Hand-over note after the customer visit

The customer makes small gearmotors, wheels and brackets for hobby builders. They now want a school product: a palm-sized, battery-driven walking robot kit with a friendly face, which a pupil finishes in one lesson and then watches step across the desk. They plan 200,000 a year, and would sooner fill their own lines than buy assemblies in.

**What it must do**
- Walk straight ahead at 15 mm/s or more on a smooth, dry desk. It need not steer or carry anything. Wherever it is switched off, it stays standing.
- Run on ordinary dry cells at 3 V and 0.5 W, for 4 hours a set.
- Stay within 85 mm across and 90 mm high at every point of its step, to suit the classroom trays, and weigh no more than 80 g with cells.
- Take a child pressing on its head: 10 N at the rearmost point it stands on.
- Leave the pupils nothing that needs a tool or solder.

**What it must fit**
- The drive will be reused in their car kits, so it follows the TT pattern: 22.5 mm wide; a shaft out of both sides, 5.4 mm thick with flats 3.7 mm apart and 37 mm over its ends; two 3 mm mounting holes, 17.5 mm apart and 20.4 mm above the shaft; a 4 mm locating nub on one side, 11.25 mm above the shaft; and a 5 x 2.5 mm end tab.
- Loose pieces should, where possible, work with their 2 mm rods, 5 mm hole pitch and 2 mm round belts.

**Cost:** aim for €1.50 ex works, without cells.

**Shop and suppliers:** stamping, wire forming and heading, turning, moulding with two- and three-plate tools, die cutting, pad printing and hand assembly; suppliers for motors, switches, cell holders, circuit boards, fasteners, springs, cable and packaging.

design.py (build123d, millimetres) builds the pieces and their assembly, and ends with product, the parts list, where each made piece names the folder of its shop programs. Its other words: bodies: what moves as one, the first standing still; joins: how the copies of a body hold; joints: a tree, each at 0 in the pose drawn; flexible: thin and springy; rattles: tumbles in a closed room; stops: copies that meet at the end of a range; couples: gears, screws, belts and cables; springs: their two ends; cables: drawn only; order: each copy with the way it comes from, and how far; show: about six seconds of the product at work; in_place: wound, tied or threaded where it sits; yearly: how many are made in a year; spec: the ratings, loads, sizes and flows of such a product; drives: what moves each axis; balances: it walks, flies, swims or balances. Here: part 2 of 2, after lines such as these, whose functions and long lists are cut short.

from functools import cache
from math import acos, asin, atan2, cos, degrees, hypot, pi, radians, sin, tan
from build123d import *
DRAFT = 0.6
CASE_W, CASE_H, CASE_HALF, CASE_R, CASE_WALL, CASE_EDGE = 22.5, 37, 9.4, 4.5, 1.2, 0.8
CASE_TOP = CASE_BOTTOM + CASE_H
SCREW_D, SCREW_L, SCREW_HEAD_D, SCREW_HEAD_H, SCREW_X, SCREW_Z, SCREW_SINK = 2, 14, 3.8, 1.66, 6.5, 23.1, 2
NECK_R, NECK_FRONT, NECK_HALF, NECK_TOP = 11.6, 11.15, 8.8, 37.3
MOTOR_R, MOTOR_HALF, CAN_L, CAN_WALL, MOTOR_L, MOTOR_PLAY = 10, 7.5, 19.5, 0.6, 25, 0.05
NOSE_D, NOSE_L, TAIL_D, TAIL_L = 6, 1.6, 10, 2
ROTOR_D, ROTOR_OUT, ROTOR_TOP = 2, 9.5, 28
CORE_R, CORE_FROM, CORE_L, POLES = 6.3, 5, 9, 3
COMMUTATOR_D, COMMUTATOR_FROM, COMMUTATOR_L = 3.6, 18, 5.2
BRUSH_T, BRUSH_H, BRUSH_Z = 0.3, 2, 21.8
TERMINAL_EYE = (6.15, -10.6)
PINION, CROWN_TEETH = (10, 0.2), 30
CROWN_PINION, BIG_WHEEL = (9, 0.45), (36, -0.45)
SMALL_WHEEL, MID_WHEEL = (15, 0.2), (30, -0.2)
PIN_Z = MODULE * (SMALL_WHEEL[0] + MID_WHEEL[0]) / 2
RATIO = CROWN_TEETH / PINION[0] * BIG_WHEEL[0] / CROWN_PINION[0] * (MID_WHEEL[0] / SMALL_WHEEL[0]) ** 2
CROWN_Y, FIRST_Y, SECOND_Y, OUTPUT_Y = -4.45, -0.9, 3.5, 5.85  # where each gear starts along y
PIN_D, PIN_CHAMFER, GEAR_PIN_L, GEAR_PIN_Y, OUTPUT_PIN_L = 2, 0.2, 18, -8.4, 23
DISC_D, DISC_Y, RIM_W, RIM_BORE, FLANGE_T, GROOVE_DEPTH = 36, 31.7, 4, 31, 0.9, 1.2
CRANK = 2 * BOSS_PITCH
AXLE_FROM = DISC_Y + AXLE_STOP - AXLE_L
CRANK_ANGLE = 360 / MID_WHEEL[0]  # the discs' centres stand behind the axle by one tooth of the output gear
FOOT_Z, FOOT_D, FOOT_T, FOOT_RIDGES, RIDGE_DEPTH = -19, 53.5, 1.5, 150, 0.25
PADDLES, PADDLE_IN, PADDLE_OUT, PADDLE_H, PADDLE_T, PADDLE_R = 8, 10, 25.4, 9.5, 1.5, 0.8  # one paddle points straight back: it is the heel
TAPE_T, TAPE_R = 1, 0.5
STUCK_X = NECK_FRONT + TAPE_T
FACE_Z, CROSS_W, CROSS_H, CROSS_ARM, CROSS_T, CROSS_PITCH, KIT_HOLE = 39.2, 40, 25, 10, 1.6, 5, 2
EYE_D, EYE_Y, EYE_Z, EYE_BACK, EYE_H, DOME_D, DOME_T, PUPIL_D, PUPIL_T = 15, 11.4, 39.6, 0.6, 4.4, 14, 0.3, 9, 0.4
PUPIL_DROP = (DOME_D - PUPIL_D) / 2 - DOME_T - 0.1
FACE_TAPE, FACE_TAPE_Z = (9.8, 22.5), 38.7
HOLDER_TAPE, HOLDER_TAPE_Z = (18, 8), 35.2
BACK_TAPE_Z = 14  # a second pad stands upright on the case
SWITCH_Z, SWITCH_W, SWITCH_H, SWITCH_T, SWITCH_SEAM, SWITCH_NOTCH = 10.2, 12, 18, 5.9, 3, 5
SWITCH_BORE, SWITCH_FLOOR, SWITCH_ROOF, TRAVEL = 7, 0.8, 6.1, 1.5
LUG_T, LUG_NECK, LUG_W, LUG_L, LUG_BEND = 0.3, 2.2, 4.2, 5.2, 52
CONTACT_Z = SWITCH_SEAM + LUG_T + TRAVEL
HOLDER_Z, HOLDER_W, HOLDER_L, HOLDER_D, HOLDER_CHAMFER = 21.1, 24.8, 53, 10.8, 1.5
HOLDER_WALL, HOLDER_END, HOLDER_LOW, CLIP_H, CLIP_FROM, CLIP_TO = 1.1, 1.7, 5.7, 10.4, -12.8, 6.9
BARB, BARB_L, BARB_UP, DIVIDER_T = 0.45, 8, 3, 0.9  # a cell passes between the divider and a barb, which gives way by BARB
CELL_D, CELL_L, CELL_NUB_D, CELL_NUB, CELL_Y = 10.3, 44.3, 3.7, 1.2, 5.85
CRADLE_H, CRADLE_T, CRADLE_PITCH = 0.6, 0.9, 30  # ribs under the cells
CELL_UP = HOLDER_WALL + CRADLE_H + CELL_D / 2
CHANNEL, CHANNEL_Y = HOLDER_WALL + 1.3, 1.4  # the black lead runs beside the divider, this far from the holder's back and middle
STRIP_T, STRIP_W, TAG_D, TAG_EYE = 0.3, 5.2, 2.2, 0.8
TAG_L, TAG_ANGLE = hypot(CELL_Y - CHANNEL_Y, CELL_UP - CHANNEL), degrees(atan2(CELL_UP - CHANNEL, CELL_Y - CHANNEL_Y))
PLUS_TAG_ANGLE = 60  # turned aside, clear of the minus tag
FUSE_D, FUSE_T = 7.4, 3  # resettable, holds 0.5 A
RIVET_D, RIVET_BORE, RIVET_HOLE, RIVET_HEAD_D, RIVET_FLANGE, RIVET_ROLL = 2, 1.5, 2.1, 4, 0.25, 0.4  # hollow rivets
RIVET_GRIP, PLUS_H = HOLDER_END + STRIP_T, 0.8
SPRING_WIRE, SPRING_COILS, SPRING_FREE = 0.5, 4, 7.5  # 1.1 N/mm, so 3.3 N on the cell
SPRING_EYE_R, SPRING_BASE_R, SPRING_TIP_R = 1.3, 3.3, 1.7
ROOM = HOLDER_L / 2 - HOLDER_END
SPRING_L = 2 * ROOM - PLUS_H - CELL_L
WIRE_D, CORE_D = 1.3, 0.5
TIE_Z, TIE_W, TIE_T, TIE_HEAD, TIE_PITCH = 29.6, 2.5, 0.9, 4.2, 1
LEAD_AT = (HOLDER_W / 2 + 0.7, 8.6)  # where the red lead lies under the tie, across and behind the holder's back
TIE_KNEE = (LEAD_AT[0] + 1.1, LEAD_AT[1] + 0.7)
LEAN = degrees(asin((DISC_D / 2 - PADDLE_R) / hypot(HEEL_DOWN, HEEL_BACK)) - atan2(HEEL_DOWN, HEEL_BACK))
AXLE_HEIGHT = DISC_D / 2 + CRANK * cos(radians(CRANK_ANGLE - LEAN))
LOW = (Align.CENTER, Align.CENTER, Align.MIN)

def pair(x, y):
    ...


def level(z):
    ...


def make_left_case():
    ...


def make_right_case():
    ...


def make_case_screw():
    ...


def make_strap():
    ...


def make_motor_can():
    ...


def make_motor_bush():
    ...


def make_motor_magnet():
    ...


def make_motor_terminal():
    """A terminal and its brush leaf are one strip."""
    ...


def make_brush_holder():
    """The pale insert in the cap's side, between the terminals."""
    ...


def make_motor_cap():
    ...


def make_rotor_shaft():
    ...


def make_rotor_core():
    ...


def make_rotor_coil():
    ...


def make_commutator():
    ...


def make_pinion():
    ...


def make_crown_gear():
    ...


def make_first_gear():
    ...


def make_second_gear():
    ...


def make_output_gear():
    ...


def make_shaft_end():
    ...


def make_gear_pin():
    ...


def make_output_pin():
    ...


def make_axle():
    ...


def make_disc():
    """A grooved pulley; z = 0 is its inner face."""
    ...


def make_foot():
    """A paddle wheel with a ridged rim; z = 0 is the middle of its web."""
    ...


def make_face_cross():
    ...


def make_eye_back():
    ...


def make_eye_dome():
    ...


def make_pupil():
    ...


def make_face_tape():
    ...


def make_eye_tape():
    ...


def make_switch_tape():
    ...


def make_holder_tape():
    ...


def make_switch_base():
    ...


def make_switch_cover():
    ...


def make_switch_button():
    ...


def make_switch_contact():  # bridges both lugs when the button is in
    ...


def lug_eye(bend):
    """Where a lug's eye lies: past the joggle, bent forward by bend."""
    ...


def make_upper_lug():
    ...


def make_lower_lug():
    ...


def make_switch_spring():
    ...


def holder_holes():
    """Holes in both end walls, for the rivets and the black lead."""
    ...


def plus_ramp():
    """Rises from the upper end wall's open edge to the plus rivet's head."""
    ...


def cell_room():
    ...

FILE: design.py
def make_cell_holder():
    wall, tip = HOLDER_W / 2 - HOLDER_WALL + 0.3, DIVIDER_T / 2 + CELL_D - BARB
    with BuildPart() as p:
        with BuildSketch(level(HOLDER_CHAMFER)):
            Rectangle(HOLDER_W, HOLDER_L + 0.1)
        extrude(amount=HOLDER_D - HOLDER_CHAMFER, taper=DRAFT)
        with BuildSketch(Plane.XZ):
            Polygon(*pair(HOLDER_W / 2 - HOLDER_CHAMFER, 0)[::-1], *pair(HOLDER_W / 2, HOLDER_CHAMFER), align=None)
        extrude(amount=HOLDER_L / 2 + 0.05, both=True)
        add(cell_room(), mode=Mode.SUBTRACT)
        # the side walls are low, but for a clip on each side
        with BuildSketch(Plane.YZ):
            Polygon((-ROOM + 0.1, HOLDER_LOW), (CLIP_FROM - 0.2, HOLDER_LOW), (CLIP_FROM, CLIP_H), (CLIP_TO, CLIP_H), (CLIP_TO + 0.2, HOLDER_LOW),
                    (ROOM - 0.1, HOLDER_LOW), (ROOM - 0.04, HOLDER_D), (-ROOM + 0.04, HOLDER_D), align=None)
        extrude(amount=HOLDER_W, both=True, mode=Mode.SUBTRACT)
        with Locations((0, 0, HOLDER_WALL)), GridLocations(2 * CELL_Y, CRADLE_PITCH, 2, 2):
            Box(CELL_Y, CRADLE_T, CRADLE_H, align=LOW)
        add([plus_ramp(), Rot(0, 0, 180) * plus_ramp()])
        add(holder_holes(), mode=Mode.SUBTRACT)
        # divider and barbs that hold the cells
        with BuildSketch(level(CLIP_H)):
            with Locations((0, (CLIP_FROM + CLIP_TO) / 2)):
                Rectangle(DIVIDER_T, CLIP_TO - CLIP_FROM)
        extrude(amount=HOLDER_WALL - CLIP_H, taper=-DRAFT)
        with BuildSketch(Plane.XZ.offset(-(CLIP_FROM + CLIP_TO) / 2)):
            for side in (1, -1):
                Polygon(*[(side * x, z) for x, z in ((wall, CELL_UP + 2.2), (tip + BARB, CELL_UP + 2.2), (tip, CELL_UP + BARB_UP), (wall, CLIP_H))][::-side], align=None)
        extrude(amount=BARB_L / 2 - 0.3, both=True)
        with GridLocations(1, 34, 1, 2):
            Cylinder(1.1, 3 * HOLDER_WALL, mode=Mode.SUBTRACT)
    return p.part


def make_link_strip():  # joins the two lower rivets outside the end wall
    with BuildPart() as p:
        with BuildSketch():
            SlotCenterToCenter(2 * CELL_Y, STRIP_W)
            with Locations(*pair(CELL_Y, 0)):
                Circle(RIVET_HOLE / 2, mode=Mode.SUBTRACT)
        extrude(amount=STRIP_T)
    return p.part


def make_solder_tag():
    with BuildPart() as p:
        with BuildSketch():
            Circle(STRIP_W / 2)
            with Locations((TAG_L, 0)):
                Circle(TAG_D / 2)
            flank = Vector(0, 1).rotate(Axis.Z, -degrees(asin((STRIP_W - TAG_D) / 2 / TAG_L)))
            a, b = flank * STRIP_W / 2, Vector(TAG_L, 0) + flank * TAG_D / 2
            Polygon((a.X, -a.Y), (b.X, -b.Y), (b.X, b.Y), (a.X, a.Y), align=None)
            Circle(RIVET_HOLE / 2, mode=Mode.SUBTRACT)
            with Locations((TAG_L, 0)):
                Circle(TAG_EYE / 2, mode=Mode.SUBTRACT)
        extrude(amount=STRIP_T)
    return p.part


def make_fuse():
    """The fuse's coated disc, which lies flat on the plus rivet's rolled end; its legs are drawn with the wires."""
    with BuildPart() as p:
        Cylinder(FUSE_D / 2, FUSE_T, align=LOW)
        fillet(p.edges().filter_by(GeomType.CIRCLE), 0.6)
    return p.part


def rivet(grip, head):
    """A hollow rivet, put in from the cells' side; its end is rolled over a tag or the link strip, so that the plastic bears no setting."""
    inside, rim = RIVET_BORE / 2, RIVET_HEAD_D / 2
    with BuildPart() as p:
        with BuildSketch(Plane.XZ):
            Polygon((inside, -grip), (RIVET_D / 2, -grip), (RIVET_D / 2, 0), (rim, 0), (rim, RIVET_FLANGE), (inside + 0.4, head), (inside, head), align=None)
            with Locations((inside, -grip)):
                roll = Rectangle(2.2 * RIVET_ROLL, RIVET_ROLL, align=(Align.MIN, Align.MAX))
            fillet(roll.vertices().group_by(Axis.Y)[0], 0.75 * RIVET_ROLL)
        revolve(axis=Axis.Z)
    return p.part


def make_contact_rivet():  # its flat head clamps a spring's eye to the wall
    return rivet(RIVET_GRIP + SPRING_WIRE, RIVET_FLANGE)


def make_plus_rivet():
    return rivet(RIVET_GRIP, PLUS_H)


def make_cell_spring():
    """A conical spring as fitted; its base winds in flat to an eye, which lies under the rivet's head."""
    top = SPRING_L - SPRING_WIRE
    # turns, radius of the wire's middle and height of its underside
    stations = [(0, SPRING_EYE_R, 0), (0.75, SPRING_EYE_R, 0), (1.5, SPRING_BASE_R, 0), (1.5 + SPRING_COILS, SPRING_TIP_R, top), (2.25 + SPRING_COILS, SPRING_EYE_R, top)]
    points = [(SPRING_EYE_R, 0, SPRING_WIRE / 2)]
    for a, b in zip(stations, stations[1:]):
        steps = round(12 * (b[0] - a[0]))
        for k in range(1, steps + 1):
            turn, r, z = (u + (v - u) * k / steps for u, v in zip(a, b))
            points.append((r * cos(2 * pi * turn), r * sin(2 * pi * turn), z + SPRING_WIRE / 2))
    with BuildPart() as p:
        with BuildLine():
            coil = Spline(*points)
        with BuildSketch(Plane(origin=coil @ 0, z_dir=coil % 0)):
            Circle(SPRING_WIRE / 2)
        sweep(path=coil)
    return p.part


def make_cell():
    with BuildPart() as p:
        Cylinder(CELL_D / 2, CELL_L - CELL_NUB, align=LOW)
        chamfer(p.edges().filter_by(GeomType.CIRCLE), 0.4)
        Cylinder(CELL_NUB_D / 2, CELL_L, align=LOW)
    return p.part


def tie_loop(out):
    """The tie's way round the holder, the cells and the red lead, grown by out."""
    w, back = HOLDER_W / 2, CELL_UP + CELL_D / 2
    half = [(w - HOLDER_CHAMFER, 0), (w, HOLDER_CHAMFER), TIE_KNEE, (w - 2, back)]
    with BuildSketch() as s:
        Polygon(*half, *[(-x, y) for x, y in half[::-1]], align=None)
        fillet(s.vertices().filter_by(lambda v: v.Y > HOLDER_LOW), 1)
        if out:
            offset(amount=out)
    return s.sketch


def make_cable_tie():
    """Lies in the plane of its loop, with y away from the body."""
    corner = (-LEAD_AT[0] - 0.2, CELL_UP + CELL_D / 2 + 1.6)
    with BuildPart() as head:
        Box(TIE_HEAD - 0.5, TIE_HEAD, TIE_HEAD)
        fillet(head.edges(), 0.6)
        with Locations((0, TIE_HEAD / 2, 0)):
            Box(TIE_T, 4, TIE_W)  # the trimmed tail
            with Locations((TIE_T + 0.1, 0, 0)):
                Box(TIE_T, 3, TIE_W, mode=Mode.SUBTRACT)  # a fingernail lifts the pawl here to change the cells
    with BuildPart() as p:
        extrude(tie_loop(TIE_T), amount=TIE_W / 2, both=True)
        with Locations(Pos(corner) * Rot(0, 0, 35)):
            add(head.part)
        extrude(tie_loop(0), amount=TIE_HEAD, both=True, mode=Mode.SUBTRACT)
        # the ladder of teeth runs all along the band
        band = tie_loop(TIE_T).faces()[0].outer_wire()
        count = round(band.length / TIE_PITCH)
        spots = [(band @ (k / count), band % (k / count)) for k in range(count)]
        with Locations(*[Plane(origin=spot, x_dir=along, z_dir=(0, 0, 1)) for spot, along in spots if (spot - Vector(corner)).length > 0.8 * TIE_HEAD]):
            Box(TIE_PITCH / 2, 0.4, TIE_W - 0.8, mode=Mode.SUBTRACT)
    return p.part


# ---------------------------------------------------------------- places
BODY = Pos(0, 0, AXLE_HEIGHT) * Rot(0, LEAN, 0)
LEFT, RIGHT = Rot(90, 0, 0), Rot(90, 180, 0)  # z to the robot's left or right, y up
FRONT, BACK = Rot(90, -90, 0), Rot(90, 90, 0)  # z forward or backward, y up
MOTOR = BODY * Pos(0, 0, CASE_TOP)
LEGS = BODY * Rot(0, -CRANK_ANGLE, 0)
CROSS = BODY * Pos(-STUCK_X, 0, FACE_Z) * FRONT
EYES = [CROSS * Pos(y, EYE_Z - FACE_Z, CROSS_T + TAPE_T) for y in (EYE_Y, -EYE_Y)]
SWITCH = BODY * Pos(-STUCK_X, 0, SWITCH_Z) * FRONT
HOLDER = BODY * Pos(STUCK_X, 0, HOLDER_Z) * BACK
UP, DOWN = Rot(-90, 0, 0), Rot(90, 0, 0)  # z along or against the holder
PLUS_TAG = HOLDER * Pos(CELL_Y, HOLDER_L / 2, CELL_UP) * UP * Rot(0, 0, 180 - PLUS_TAG_ANGLE)
MINUS_TAG = HOLDER * Pos(-CELL_Y, HOLDER_L / 2, CELL_UP) * UP * Rot(0, 0, TAG_ANGLE)
FUSE = HOLDER * Pos(CELL_Y, HOLDER_L / 2 + STRIP_T + RIVET_ROLL, CELL_UP) * UP
# The right cell's plus points up and the left cell's down; each bay has z from its minus wall to its plus wall.
BAYS = [HOLDER * Pos(CELL_Y, -ROOM, CELL_UP) * UP, HOLDER * Pos(-CELL_Y, ROOM, CELL_UP) * DOWN]


if __name__ == "__main__":
    screw, magnet, terminal, coil, axle, disc = make_case_screw(), make_motor_magnet(), make_motor_terminal(), make_rotor_coil(), make_axle(), make_disc()
    eye_tape, eye_back, eye_dome, pupil, holder_tape = make_eye_tape(), make_eye_back(), make_eye_dome(), make_pupil(), make_holder_tape()
    tag, contact, plus, spring, cell = make_solder_tag(), make_contact_rivet(), make_plus_rivet(), make_cell_spring(), make_cell()
    assembly = Compound(children=[
        BODY * LEFT * make_left_case(),  # Left case-1
        BODY * RIGHT * make_right_case(),  # Right case-1
        *[BODY * RIGHT * Pos(x, z, CASE_HALF - SCREW_SINK) * screw for x, z in pair(SCREW_X, SCREW_Z)],  # Case screw
        MOTOR * Pos(0, 0, MOTOR_L) * make_strap(),  # Strap-1
        MOTOR * make_motor_can(),  # Motor can-1
        MOTOR * make_motor_cap(),  # Motor cap-1
        MOTOR * make_brush_holder(),  # Brush holder-1
        MOTOR * Pos(0, 0, -NOSE_L) * make_motor_bush(),  # Motor bush-1
        *[MOTOR * Pos(0, 0, CORE_FROM + CORE_L / 2) * Rot(0, 0, a) * magnet for a in (0, 180)],  # Motor magnet
        *[MOTOR * Pos(0, 0, BRUSH_Z) * Rot(0, a, 0) * terminal for a in (0, 180)],  # Motor terminal
        MOTOR * make_rotor_shaft(),  # Rotor shaft-1
        MOTOR * Pos(0, 0, CORE_FROM) * make_rotor_core(),  # Rotor core-1
        *[MOTOR * Pos(0, 0, CORE_FROM + CORE_L / 2) * Rot(0, 0, 360 * k / POLES) * coil for k in range(POLES)],  # Rotor coil
        MOTOR * Pos(0, 0, COMMUTATOR_FROM) * Rot(0, 0, 90) * make_commutator(),  # Commutator-1
        MOTOR * Pos(0, 0, -ROTOR_OUT) * make_pinion(),  # Pinion-1
        BODY * Pos(0, GEAR_PIN_Y, PIN_Z) * RIGHT * make_gear_pin(),  # Gear pin-1
        BODY * Pos(0, CROWN_Y, PIN_Z) * RIGHT * make_crown_gear(),  # Crown gear-1
        BODY * Pos(0, FIRST_Y, 0) * RIGHT * make_first_gear(),  # First gear-1
        BODY * Pos(0, SECOND_Y, PIN_Z) * RIGHT * make_second_gear(),  # Second gear-1
        LEGS * RIGHT * make_output_gear(),  # Output gear-1
        LEGS * LEFT * make_shaft_end(),  # Shaft end-1
        LEGS * Pos(0, -OUTPUT_PIN_L / 2, 0) * RIGHT * make_output_pin(),  # Output pin-1
        *[LEGS * side * Pos(0, 0, AXLE_FROM) * axle for side in (LEFT, RIGHT)],  # Axle
        *[LEGS * side * Pos(0, -CRANK, DISC_Y) * disc for side in (LEFT, RIGHT)],  # Disc
        BODY * Pos(0, 0, FOOT_Z) * make_foot(),  # Foot-1
        BODY * Pos(-NECK_FRONT, 0, FACE_TAPE_Z) * FRONT * make_face_tape(),  # Face tape-1
        CROSS * make_face_cross(),  # Face cross-1
        *[eye * Pos(0, FACE_Z - EYE_Z, -TAPE_T) * eye_tape for eye in EYES],  # Eye tape
        *[eye * eye_back for eye in EYES],  # Eye back
        *[eye * Pos(0, 0, EYE_BACK) * eye_dome for eye in EYES],  # Eye dome
        *[eye * Pos(0, -PUPIL_DROP, EYE_BACK) * pupil for eye in EYES],  # Pupil
        SWITCH * Pos(0, 0, -TAPE_T) * make_switch_tape(),  # Switch tape-1
        SWITCH * make_switch_base(),  # Switch base-1
        SWITCH * make_switch_cover(),  # Switch cover-1
        SWITCH * make_switch_button(),  # Switch button-1
        SWITCH * Pos(0, 0, CONTACT_Z) * make_switch_contact(),  # Switch contact-1
        SWITCH * Pos(0, 0, SWITCH_FLOOR) * make_switch_spring(),  # Switch spring-1
        SWITCH * Pos(0, 0, SWITCH_SEAM) * make_upper_lug(),  # Upper lug-1
        SWITCH * Pos(0, 0, SWITCH_SEAM) * Rot(0, 0, 180) * make_lower_lug(),  # Lower lug-1
        *[BODY * Pos(NECK_FRONT, 0, z) * BACK * Rot(0, 0, a) * holder_tape for z, a in ((HOLDER_TAPE_Z, 0), (BACK_TAPE_Z, 90))],  # Holder tape
        HOLDER * make_cell_holder(),  # Cell holder-1
        HOLDER * Pos(0, -HOLDER_L / 2, CELL_UP) * DOWN * make_link_strip(),  # Link strip-1
        *[place * tag for place in (PLUS_TAG, MINUS_TAG)],  # Solder tag
        FUSE * make_fuse(),  # Fuse-1
        *[bay * Pos(0, 0, 2 * ROOM) * Rot(180, 0, 0) * plus for bay in BAYS],  # Plus rivet
        *[bay * Pos(0, 0, SPRING_WIRE) * contact for bay in BAYS],  # Contact rivet
        *[bay * spring for bay in BAYS],  # Cell spring
        *[bay * Pos(0, 0, SPRING_L) * cell for bay in BAYS],  # Cell
        HOLDER * Pos(0, TIE_Z - HOLDER_Z, 0) * DOWN * make_cable_tie(),  # Cable tie-1
    ])


def at(x, y, z):
    """A point of the body's frame in the world."""
    return list((BODY * Pos(x, y, z)).position)


def way(x, y, z):
    return list(Vector(x, y, z).normalized().rotate(Axis.Y, LEAN))


def wire(d, finish, points):
    """A wire through points of the body's frame; at each it heads from the one before to the one after."""
    ends = [Vector(p) for p in (points[0], *points, points[-1])]
    heading = [(c - b).normalized() + (b - a).normalized() if a != b != c else c - a for a, b, c in zip(ends, ends[1:], ends[2:])]
    return {"d": d, "finish": finish, "through": [["body", at(*p), way(*h)] for p, h in zip(points, heading)]}


def on_lug(turn, bend, *place):
    """A point on a switch lug's eye, in the body's frame."""
    return tuple((BODY.inverse() * SWITCH * Pos(0, 0, SWITCH_SEAM) * Rot(0, 0, turn) * lug_eye(bend) * Pos(*place)).position)


def put(*copies, side, travel=30):
    return {"put": list(copies), "from": way(*side), "travel": travel}


def hinge(name, point, axis):
    return {"name": name, "type": "hinge", "on": "body", "moves": name, "at": at(*point), "axis": way(*axis)}


# Wires, in the body's frame
TAG_X, TERMINAL_Z = STUCK_X + CHANNEL, CASE_TOP + BRUSH_Z
PLUS_EYE = (BODY.inverse() * PLUS_TAG * Pos(TAG_L, 0, STRIP_T + CORE_D / 2)).position
RED_LEAD = [(19.9, 10.6, 49.5), (20.6, 12.6, 48.6), (21, 14.4, 42.5), (20.8, 13.6, 35),
            (STUCK_X + LEAD_AT[1], LEAD_AT[0], TIE_Z), (19.6, 13.3, 22), (18, 13.3, 11), (18.4, 13.8, 1), (20.4, 13.3, -5.6), (23.6, 8.4, -8.6), (25.2, 0.6, -7.4), (24.9, -7, -3), (23.9, -11.6, 2.8), (21.6, -13.6, 9), (21, -13.3, 20),
            (STUCK_X + LEAD_AT[1], -LEAD_AT[0], TIE_Z), (17.5, -13.4, 37.2), (12.5, -13.2, 43.2), (9, -11.5, 46.3)]
LINK_WIRE = [(0, -12.6, 43.6), (2.9, -14.6, 35.6), (6.5, -15, 26), (9.3, -14.5, 17.6), (10.2, -13.8, 8.8), (7.5, -13.3, 0.8), (1.9, -13, -4.6), (-5, -12.5, -6.5),
             (-11.8, -10.8, -7), (-16, -6.2, -6.5), (-17.5, -2.2, -5.5)]
SLACK_R = 6.8  # the black lead leaves the holder's bottom in a bend and a turn
SLACK = [*[(TAG_X + SLACK_R * (1 - cos(radians(a))), -CHANNEL_Y, -5.4 - SLACK_R * sin(radians(a))) for a in (0, 30, 60)],
         *[(TAG_X + SLACK_R * (1 + sin(radians(a))), SLACK_R * (1 - cos(radians(a))) - CHANNEL_Y, -5.4 - SLACK_R - a / 400) for a in range(0, 241, 30)]]
BLACK_LEAD = [*[(TAG_X, -CHANNEL_Y, z) for z in (HOLDER_Z + HOLDER_L / 2, 20, -2)], *SLACK, (13, 4.2, -13), (11.8, -0.8, -13.3), (13.8, -6.4, -13.4), (21, -9.4, -10.8), (28, -9.3, -2),
              (30.9, -8.6, 8.8), (31, -8, 18), (30.5, -7.8, 27.5), (27, -11, 33.6), (21.5, -14.7, 35.4), (15.8, -15.7, 35.8), (9, -14, 34.9), (2.2, -12.6, 32.7), (-4.5, -12.2, 29),
              (-11.5, -10.6, 25.5)]
# The fuse's legs are soldered to the plus tag and to the red lead.
FUSE_LEGS = [[(15.15, 6.75, 49.8), (13.9, 6.3, 49.7), (13.4, 4.6, 49.3), tuple(PLUS_EYE)], [(19.7, 9.6, 49.8), RED_LEAD[0]]]
# The stripped ends are twisted into the eyes of the terminals and lugs.
BARE_ENDS = [[RED_LEAD[-1], (*TERMINAL_EYE, TERMINAL_Z - 0.3)],
             [LINK_WIRE[0], (-1.6, -11.7, 45.9), (-4, -10.8, 47.1), (-TERMINAL_EYE[0], TERMINAL_EYE[1], TERMINAL_Z - 0.3)],
             [LINK_WIRE[-1], on_lug(180, LUG_BEND, 0, 2.2, -0.4)],
             [BLACK_LEAD[-1], (-13.6, -7, 24.3), on_lug(0, 0, 2.6, -1.1, 0.45), on_lug(0, 0, -1.5, -1.2, 0.4)]]

MOTOR_PARTS = ["Motor can-1", "Motor cap-1", "Brush holder-1", "Motor bush-1", "Motor magnet-1", "Motor magnet-2", "Motor terminal-1", "Motor terminal-2"]
ROTOR_PARTS = ["Rotor shaft-1", "Rotor core-1", "Rotor coil-1", "Rotor coil-2", "Rotor coil-3", "Commutator-1"]
SWITCH_PARTS = ["Switch base-1", "Switch cover-1", "Switch button-1", "Switch contact-1", "Switch spring-1", "Upper lug-1", "Lower lug-1"]
HOLDER_PARTS = ["Cell holder-1", "Link strip-1", "Fuse-1", *[f"{name}-{k}" for name in ("Solder tag", "Plus rivet", "Contact rivet", "Cell spring") for k in (1, 2)]]
FROM_LEFT, FROM_RIGHT, FROM_FRONT, FROM_BACK, FROM_ABOVE, FROM_BELOW = (0, -1, 0), (0, 1, 0), (-1, 0, 0), (1, 0, 0), (0, 0, 1), (0, 0, -1)
YELLOW, WHITE, BLACK = "#ffd400 plastic", "#f4f1ea plastic", "#1c1c20 plastic"
MOTOR_STALL, MOTOR_RPM, EFFICIENCY = 0.001, 5300, 0.6  # N m and free speed at 3 V, without the fuse's loss, so that the parts are sized for the most; what the four meshes pass on
STALL = round(MOTOR_STALL * RATIO * EFFICIENCY, 3)
MOTOR_UNIT, SWITCH_UNIT, EYE_UNIT = "DC motor 130, 3 V 0.5 W, 5300 rpm", "latching push switch 1812, 30 V 1 A", "googly eye 15"
HOLDER_UNIT = f"battery holder 2 x AAA, open, with leads, resettable fuse 0.5 A and riveted conical springs of free length {SPRING_FREE}"
product = {
    "name": "Walking robot science kit",
    "yearly": 200000,
    "pieces": {
        "Left case": {"folder": "left_case", "material": "ABS", "finish": YELLOW},
        "Right case": {"folder": "right_case", "material": "ABS", "finish": YELLOW},
        "Case screw": {"bought": f"TAPPING {SCREW_D}x{SCREW_L}", "finish": "nickel"},
        "Strap": {"folder": "strap", "material": "TPU", "finish": "clear", "flexible": True},
        "Motor can": {"bought": MOTOR_UNIT, "material": "steel", "finish": "zinc steel", "grams": 5.9},
        "Motor cap": {"bought": MOTOR_UNIT, "material": "PA6", "finish": BLACK, "grams": 1},
        "Brush holder": {"bought": MOTOR_UNIT, "material": "PA6", "finish": "#d9d2b8 plastic", "grams": 0.05},
        "Motor bush": {"bought": MOTOR_UNIT, "material": "sintered bronze", "finish": "bronze", "grams": 0.2},
        "Motor magnet": {"bought": MOTOR_UNIT, "material": "ferrite", "finish": "dark grey", "grams": 2},
        "Motor terminal": {"bought": MOTOR_UNIT, "material": "phosphor bronze", "finish": "copper", "grams": 0.07},
        "Rotor shaft": {"bought": MOTOR_UNIT, "material": "steel", "finish": "steel", "grams": 1},
        "Rotor core": {"bought": MOTOR_UNIT, "material": "electrical steel", "finish": "steel", "grams": 3.5},
        "Rotor coil": {"bought": MOTOR_UNIT, "material": "copper", "finish": "copper", "grams": 0.6},
        "Commutator": {"bought": MOTOR_UNIT, "material": "copper", "finish": "copper", "grams": 0.2},
        "Pinion": {"folder": "pinion", "material": "acetal (POM)", "finish": WHITE},
        "Gear pin": {"folder": "gear_pin", "material": "steel C45", "finish": "nickel"},  # pins and axles are hard-drawn wire
        "Crown gear": {"folder": "crown_gear", "material": "PA6", "finish": WHITE},
        "First gear": {"folder": "first_gear", "material": "acetal (POM)", "finish": WHITE},
        "Second gear": {"folder": "second_gear", "material": "PA6", "finish": WHITE},
        "Output gear": {"folder": "output_gear", "material": "acetal (POM)", "finish": WHITE},
        "Shaft end": {"folder": "shaft_end", "material": "acetal (POM)", "finish": WHITE},
        "Output pin": {"folder": "output_pin", "material": "steel C45", "finish": "nickel"},
        "Axle": {"folder": "axle", "material": "steel C45", "finish": "nickel"},
        "Disc": {"folder": "disc", "material": "PP", "finish": YELLOW},
        "Foot": {"folder": "foot", "material": "PP", "finish": "#1fb0f0 plastic"},
        "Face tape": {"folder": "face_tape", "material": "foam", "finish": "white foam"},  # every pad is double-sided PE foam tape
        "Face cross": {"folder": "face_cross", "material": "ABS", "finish": "#ff7014 plastic"},
        "Eye tape": {"folder": "eye_tape", "material": "foam", "finish": "white foam"},
        "Eye back": {"bought": EYE_UNIT, "material": "PVC", "finish": "white plastic", "grams": 0.12},
        "Eye dome": {"bought": EYE_UNIT, "material": "PET", "finish": "clear", "grams": 0.08},
        "Pupil": {"bought": EYE_UNIT, "material": "PVC", "finish": BLACK, "grams": 0.03, "rattles": True},
        "Switch tape": {"folder": "switch_tape", "material": "foam", "finish": "white foam"},
        "Switch base": {"bought": SWITCH_UNIT, "material": "PA6", "finish": BLACK, "grams": 0.45},
        "Switch cover": {"bought": SWITCH_UNIT, "material": "PA6", "finish": BLACK, "grams": 0.7},
        "Switch button": {"bought": SWITCH_UNIT, "material": "acetal (POM)", "finish": BLACK, "grams": 0.15},
        "Switch contact": {"bought": SWITCH_UNIT, "material": "brass", "finish": "silver", "grams": 0.08},
        "Switch spring": {"bought": SWITCH_UNIT, "material": "spring steel", "finish": "steel", "grams": 0.03},
        "Upper lug": {"bought": SWITCH_UNIT, "material": "brass", "finish": "nickel", "grams": 0.09},
        "Lower lug": {"bought": SWITCH_UNIT, "material": "brass", "finish": "nickel", "grams": 0.09},
        "Holder tape": {"folder": "holder_tape", "material": "foam", "finish": "white foam"},
        "Cell holder": {"bought": HOLDER_UNIT, "material": "ABS", "finish": BLACK, "grams": 3.3},
        "Link strip": {"bought": HOLDER_UNIT, "material": "brass", "finish": "nickel", "grams": 0.2},
        "Solder tag": {"bought": HOLDER_UNIT, "material": "brass", "finish": "tin", "grams": 0.08},
        "Fuse": {"bought": HOLDER_UNIT, "finish": "#e0b020 plastic", "grams": 0.3},
        "Contact rivet": {"bought": HOLDER_UNIT, "material": "brass", "finish": "nickel", "grams": 0.07},
        "Plus rivet": {"bought": HOLDER_UNIT, "material": "brass", "finish": "nickel", "grams": 0.09},
        "Cell spring": {"bought": HOLDER_UNIT, "material": "spring steel", "finish": "nickel", "grams": 0.13},
        "Cell": {"bought": "CELL AAA", "grams": 11.5, "finish": "#e6e4ee paint"},
        "Cable tie": {"bought": "releasable cable tie 2.5 x 100", "material": "PA6", "finish": "#f3eee8 plastic", "grams": 0.25, "flexible": True},
    },
    "bodies": {
        "body": ["Left case-1"],
        "axle": ["Output gear-1", "Shaft end-1", "Output pin-1", "Axle-1", "Axle-2", "Disc-1", "Disc-2"],
        "second gear": ["Second gear-1"],
        "first gear": ["First gear-1"],
        "crown gear": ["Crown gear-1"],
        "rotor": [*ROTOR_PARTS, "Pinion-1"],
        "button": ["Switch button-1", "Switch contact-1"],
    },
    "joins": [
        # Pinion and output pin are pressed in the works, 2 to 2.5% tight, and the axles into their discs, over lands; discs and foot go on with a thumb, over lands and ribs.
        ["Pinion-1", "Rotor shaft-1", "press"],
        ["Output pin-1", "Shaft end-1", "press"], ["Output pin-1", "Output gear-1", "press"],
        ["Axle-1", "Shaft end-1", "press"], ["Axle-2", "Output gear-1", "press"], ["Axle-1", "Disc-1", "press"], ["Axle-2", "Disc-2", "press"],
        ["Strap-1", "Left case-1", "snap"], ["Strap-1", "Right case-1", "snap"],  # stretched over the hooks
        ["Foot-1", "Left case-1", "press"],
        # The pads stick by their own adhesive; those on the neck touch only its flat.
        *[[pad, half, "glue"] for pad in ("Face tape-1", "Switch tape-1", "Holder tape-1", "Holder tape-2") for half in ("Left case-1", "Right case-1")],
        ["Face cross-1", "Face tape-1", "glue"], *[[f"Eye tape-{k}", other, "glue"] for k in (1, 2) for other in ("Face cross-1", f"Eye back-{k}")],
        ["Switch base-1", "Switch tape-1", "glue"], ["Cell holder-1", "Holder tape-1", "glue"], ["Cell holder-1", "Holder tape-2", "glue"],
        ["Cell-1", "Cell holder-1", "snap"], ["Cell-2", "Cell holder-1", "snap"], ["Cable tie-1", "Cell holder-1", "tie"],
    ],
    "joints": [
        hinge("axle", (0, 0, 0), FROM_LEFT),
        hinge("second gear", (0, 0, PIN_Z), FROM_LEFT),
        hinge("first gear", (0, 0, 0), FROM_LEFT),
        hinge("crown gear", (0, 0, PIN_Z), FROM_LEFT),
        hinge("rotor", (0, 0, CASE_TOP), FROM_ABOVE),
        # The button latches in at one press and comes out at the next
        {"name": "button", "type": "slide", "on": "body", "moves": "button", "at": at(-STUCK_X - SWITCH_T, 0, SWITCH_Z), "axis": way(*FROM_BACK), "range": [0, TRAVEL]},
    ],
    "stops": [{"joint": "button", "at": 0, "between": ["Switch button-1", "Switch cover-1"]}, {"joint": "button", "at": TRAVEL, "between": ["Switch contact-1", "Upper lug-1"]}],
    "springs": [
        {"copy": "Switch spring-1", "from": ["body", at(-STUCK_X - SWITCH_FLOOR, 0, SWITCH_Z)], "to": ["button", at(-STUCK_X - CONTACT_Z, 0, SWITCH_Z)]},
        *[{"copy": f"Cell spring-{k}", "from": ["body", at(STUCK_X + CELL_UP, side * CELL_Y, HOLDER_Z - side * ROOM)],
           "to": ["body", at(STUCK_X + CELL_UP, side * CELL_Y, HOLDER_Z - side * (ROOM - SPRING_L))]} for k, side in ((1, 1), (2, -1))],
    ],
    "couples": [
        {"follows": "second gear", "drive": "axle", "ratio": -MID_WHEEL[0] / SMALL_WHEEL[0], "between": ["Second gear-1", "Output gear-1"]},
        {"follows": "first gear", "drive": "second gear", "ratio": -MID_WHEEL[0] / SMALL_WHEEL[0], "between": ["First gear-1", "Second gear-1"]},
        {"follows": "crown gear", "drive": "first gear", "ratio": -BIG_WHEEL[0] / CROWN_PINION[0], "between": ["Crown gear-1", "First gear-1"]},
        {"follows": "rotor", "drive": "crown gear", "ratio": -CROWN_TEETH / PINION[0], "between": ["Pinion-1", "Crown gear-1"]},
    ],
    "drives": [{"joint": "axle", "by": ["Motor can-1", "Rotor shaft-1"], "rated": 0.012, "peak": STALL, "speed": round(MOTOR_RPM * 6 / RATIO), "brake": False}],
    "balances": True,  # it walks, on its foot and on its discs and heel in turn, but needs no power to stand
    # One rail: two AAA cells in series, 3 V, 0.15 A walking and 0.34 A stalled, on 26 AWG wire.
    # Right cell's plus - fuse - red lead - rear motor terminal - motor - front terminal - link wire - lower lug - switch - upper lug - black lead -
    # left cell - link strip - right cell's minus. The leads are soldered to the holder's tags, the red one by way of the fuse; the motor is wired to turn the discs' tops forward.
    # The latching switch is the motor's driver and the only stop; there is no brake, encoder or sensor.
    "cables": [wire(WIRE_D, "#d4202c plastic", RED_LEAD), wire(WIRE_D, "#d4202c plastic", LINK_WIRE), wire(WIRE_D, BLACK, BLACK_LEAD),
               *[wire(CORE_D, "tin", points) for points in [*FUSE_LEGS, *BARE_ENDS]]],
    # The gears are greased before the case is shut, the red lead goes under the tie, and the wires are twisted on last; these are no steps
    "order": [
        {"put": ["Left case-1"]},
        put("Gear pin-1", side=FROM_RIGHT),
        {"group": "output pin", "steps": [{"put": ["Shaft end-1"]}, put("Output pin-1", side=FROM_RIGHT)]},
        put("@output pin", side=FROM_RIGHT),
        put("Crown gear-1", side=FROM_RIGHT),
        {"group": "motor", "steps": [{"put": MOTOR_PARTS + ROTOR_PARTS}, put("Pinion-1", side=FROM_BELOW)]},
        put("@motor", side=FROM_RIGHT),
        put("First gear-1", side=FROM_RIGHT),
        put("Second gear-1", side=FROM_RIGHT),
        put("Output gear-1", side=FROM_RIGHT),
        put("Right case-1", side=FROM_RIGHT),
        put("Case screw-1", "Case screw-2", side=FROM_RIGHT),
        put("Strap-1", side=FROM_ABOVE),
        # The works press each axle into its disc; the pupil pushes on the disc
        {"group": "left leg", "steps": [{"put": ["Disc-1"]}, put("Axle-1", side=FROM_RIGHT)]},
        {"group": "right leg", "steps": [{"put": ["Disc-2"]}, put("Axle-2", side=FROM_LEFT)]},
        put("@left leg", side=FROM_LEFT),
        put("@right leg", side=FROM_RIGHT),
        put("Foot-1", side=FROM_BELOW),
        put("Face tape-1", "Switch tape-1", side=FROM_FRONT),
        put("Face cross-1", side=FROM_FRONT),
        put("Eye tape-1", "Eye tape-2", side=FROM_FRONT),
        *[put(f"Eye back-{k}", f"Eye dome-{k}", f"Pupil-{k}", side=FROM_FRONT) for k in (1, 2)],
        put(*SWITCH_PARTS, side=FROM_FRONT),
        {"group": "holder", "steps": [
            {"put": HOLDER_PARTS},
            put("Cell-1", "Cell-2", side=FROM_BACK),
            {"put": ["Cable tie-1"], "in_place": "tied"},
        ]},
        put("Holder tape-1", "Holder tape-2", side=FROM_BACK),
        put("@holder", side=FROM_BACK),
    ],
    "show": [{"move": {"button": TRAVEL}, "seconds": 0.5}, {"move": {"axle": 1080}, "seconds": 5, "steady": True}, {"move": {"button": 0}, "seconds": 0.5}],
    "spec": {"grams": 70, "size": [None, 76, None], "volts": 3, "watts": 0.5, "run_hours": 4,
             "loads": [{"joint": "axle", "newton_metres": STALL}, {"on": "Foot-1", "newtons": 10, "way": way(*FROM_ABOVE), "at": at(PADDLE_OUT - PADDLE_R, 0, FOOT_Z - PADDLE_H / 2)}],
             "work": [{"drive": "axle", "by": "motor", "out": "axle", "travel": 360, "newtons": 7, "rated": 1000 * STALL}]},
}
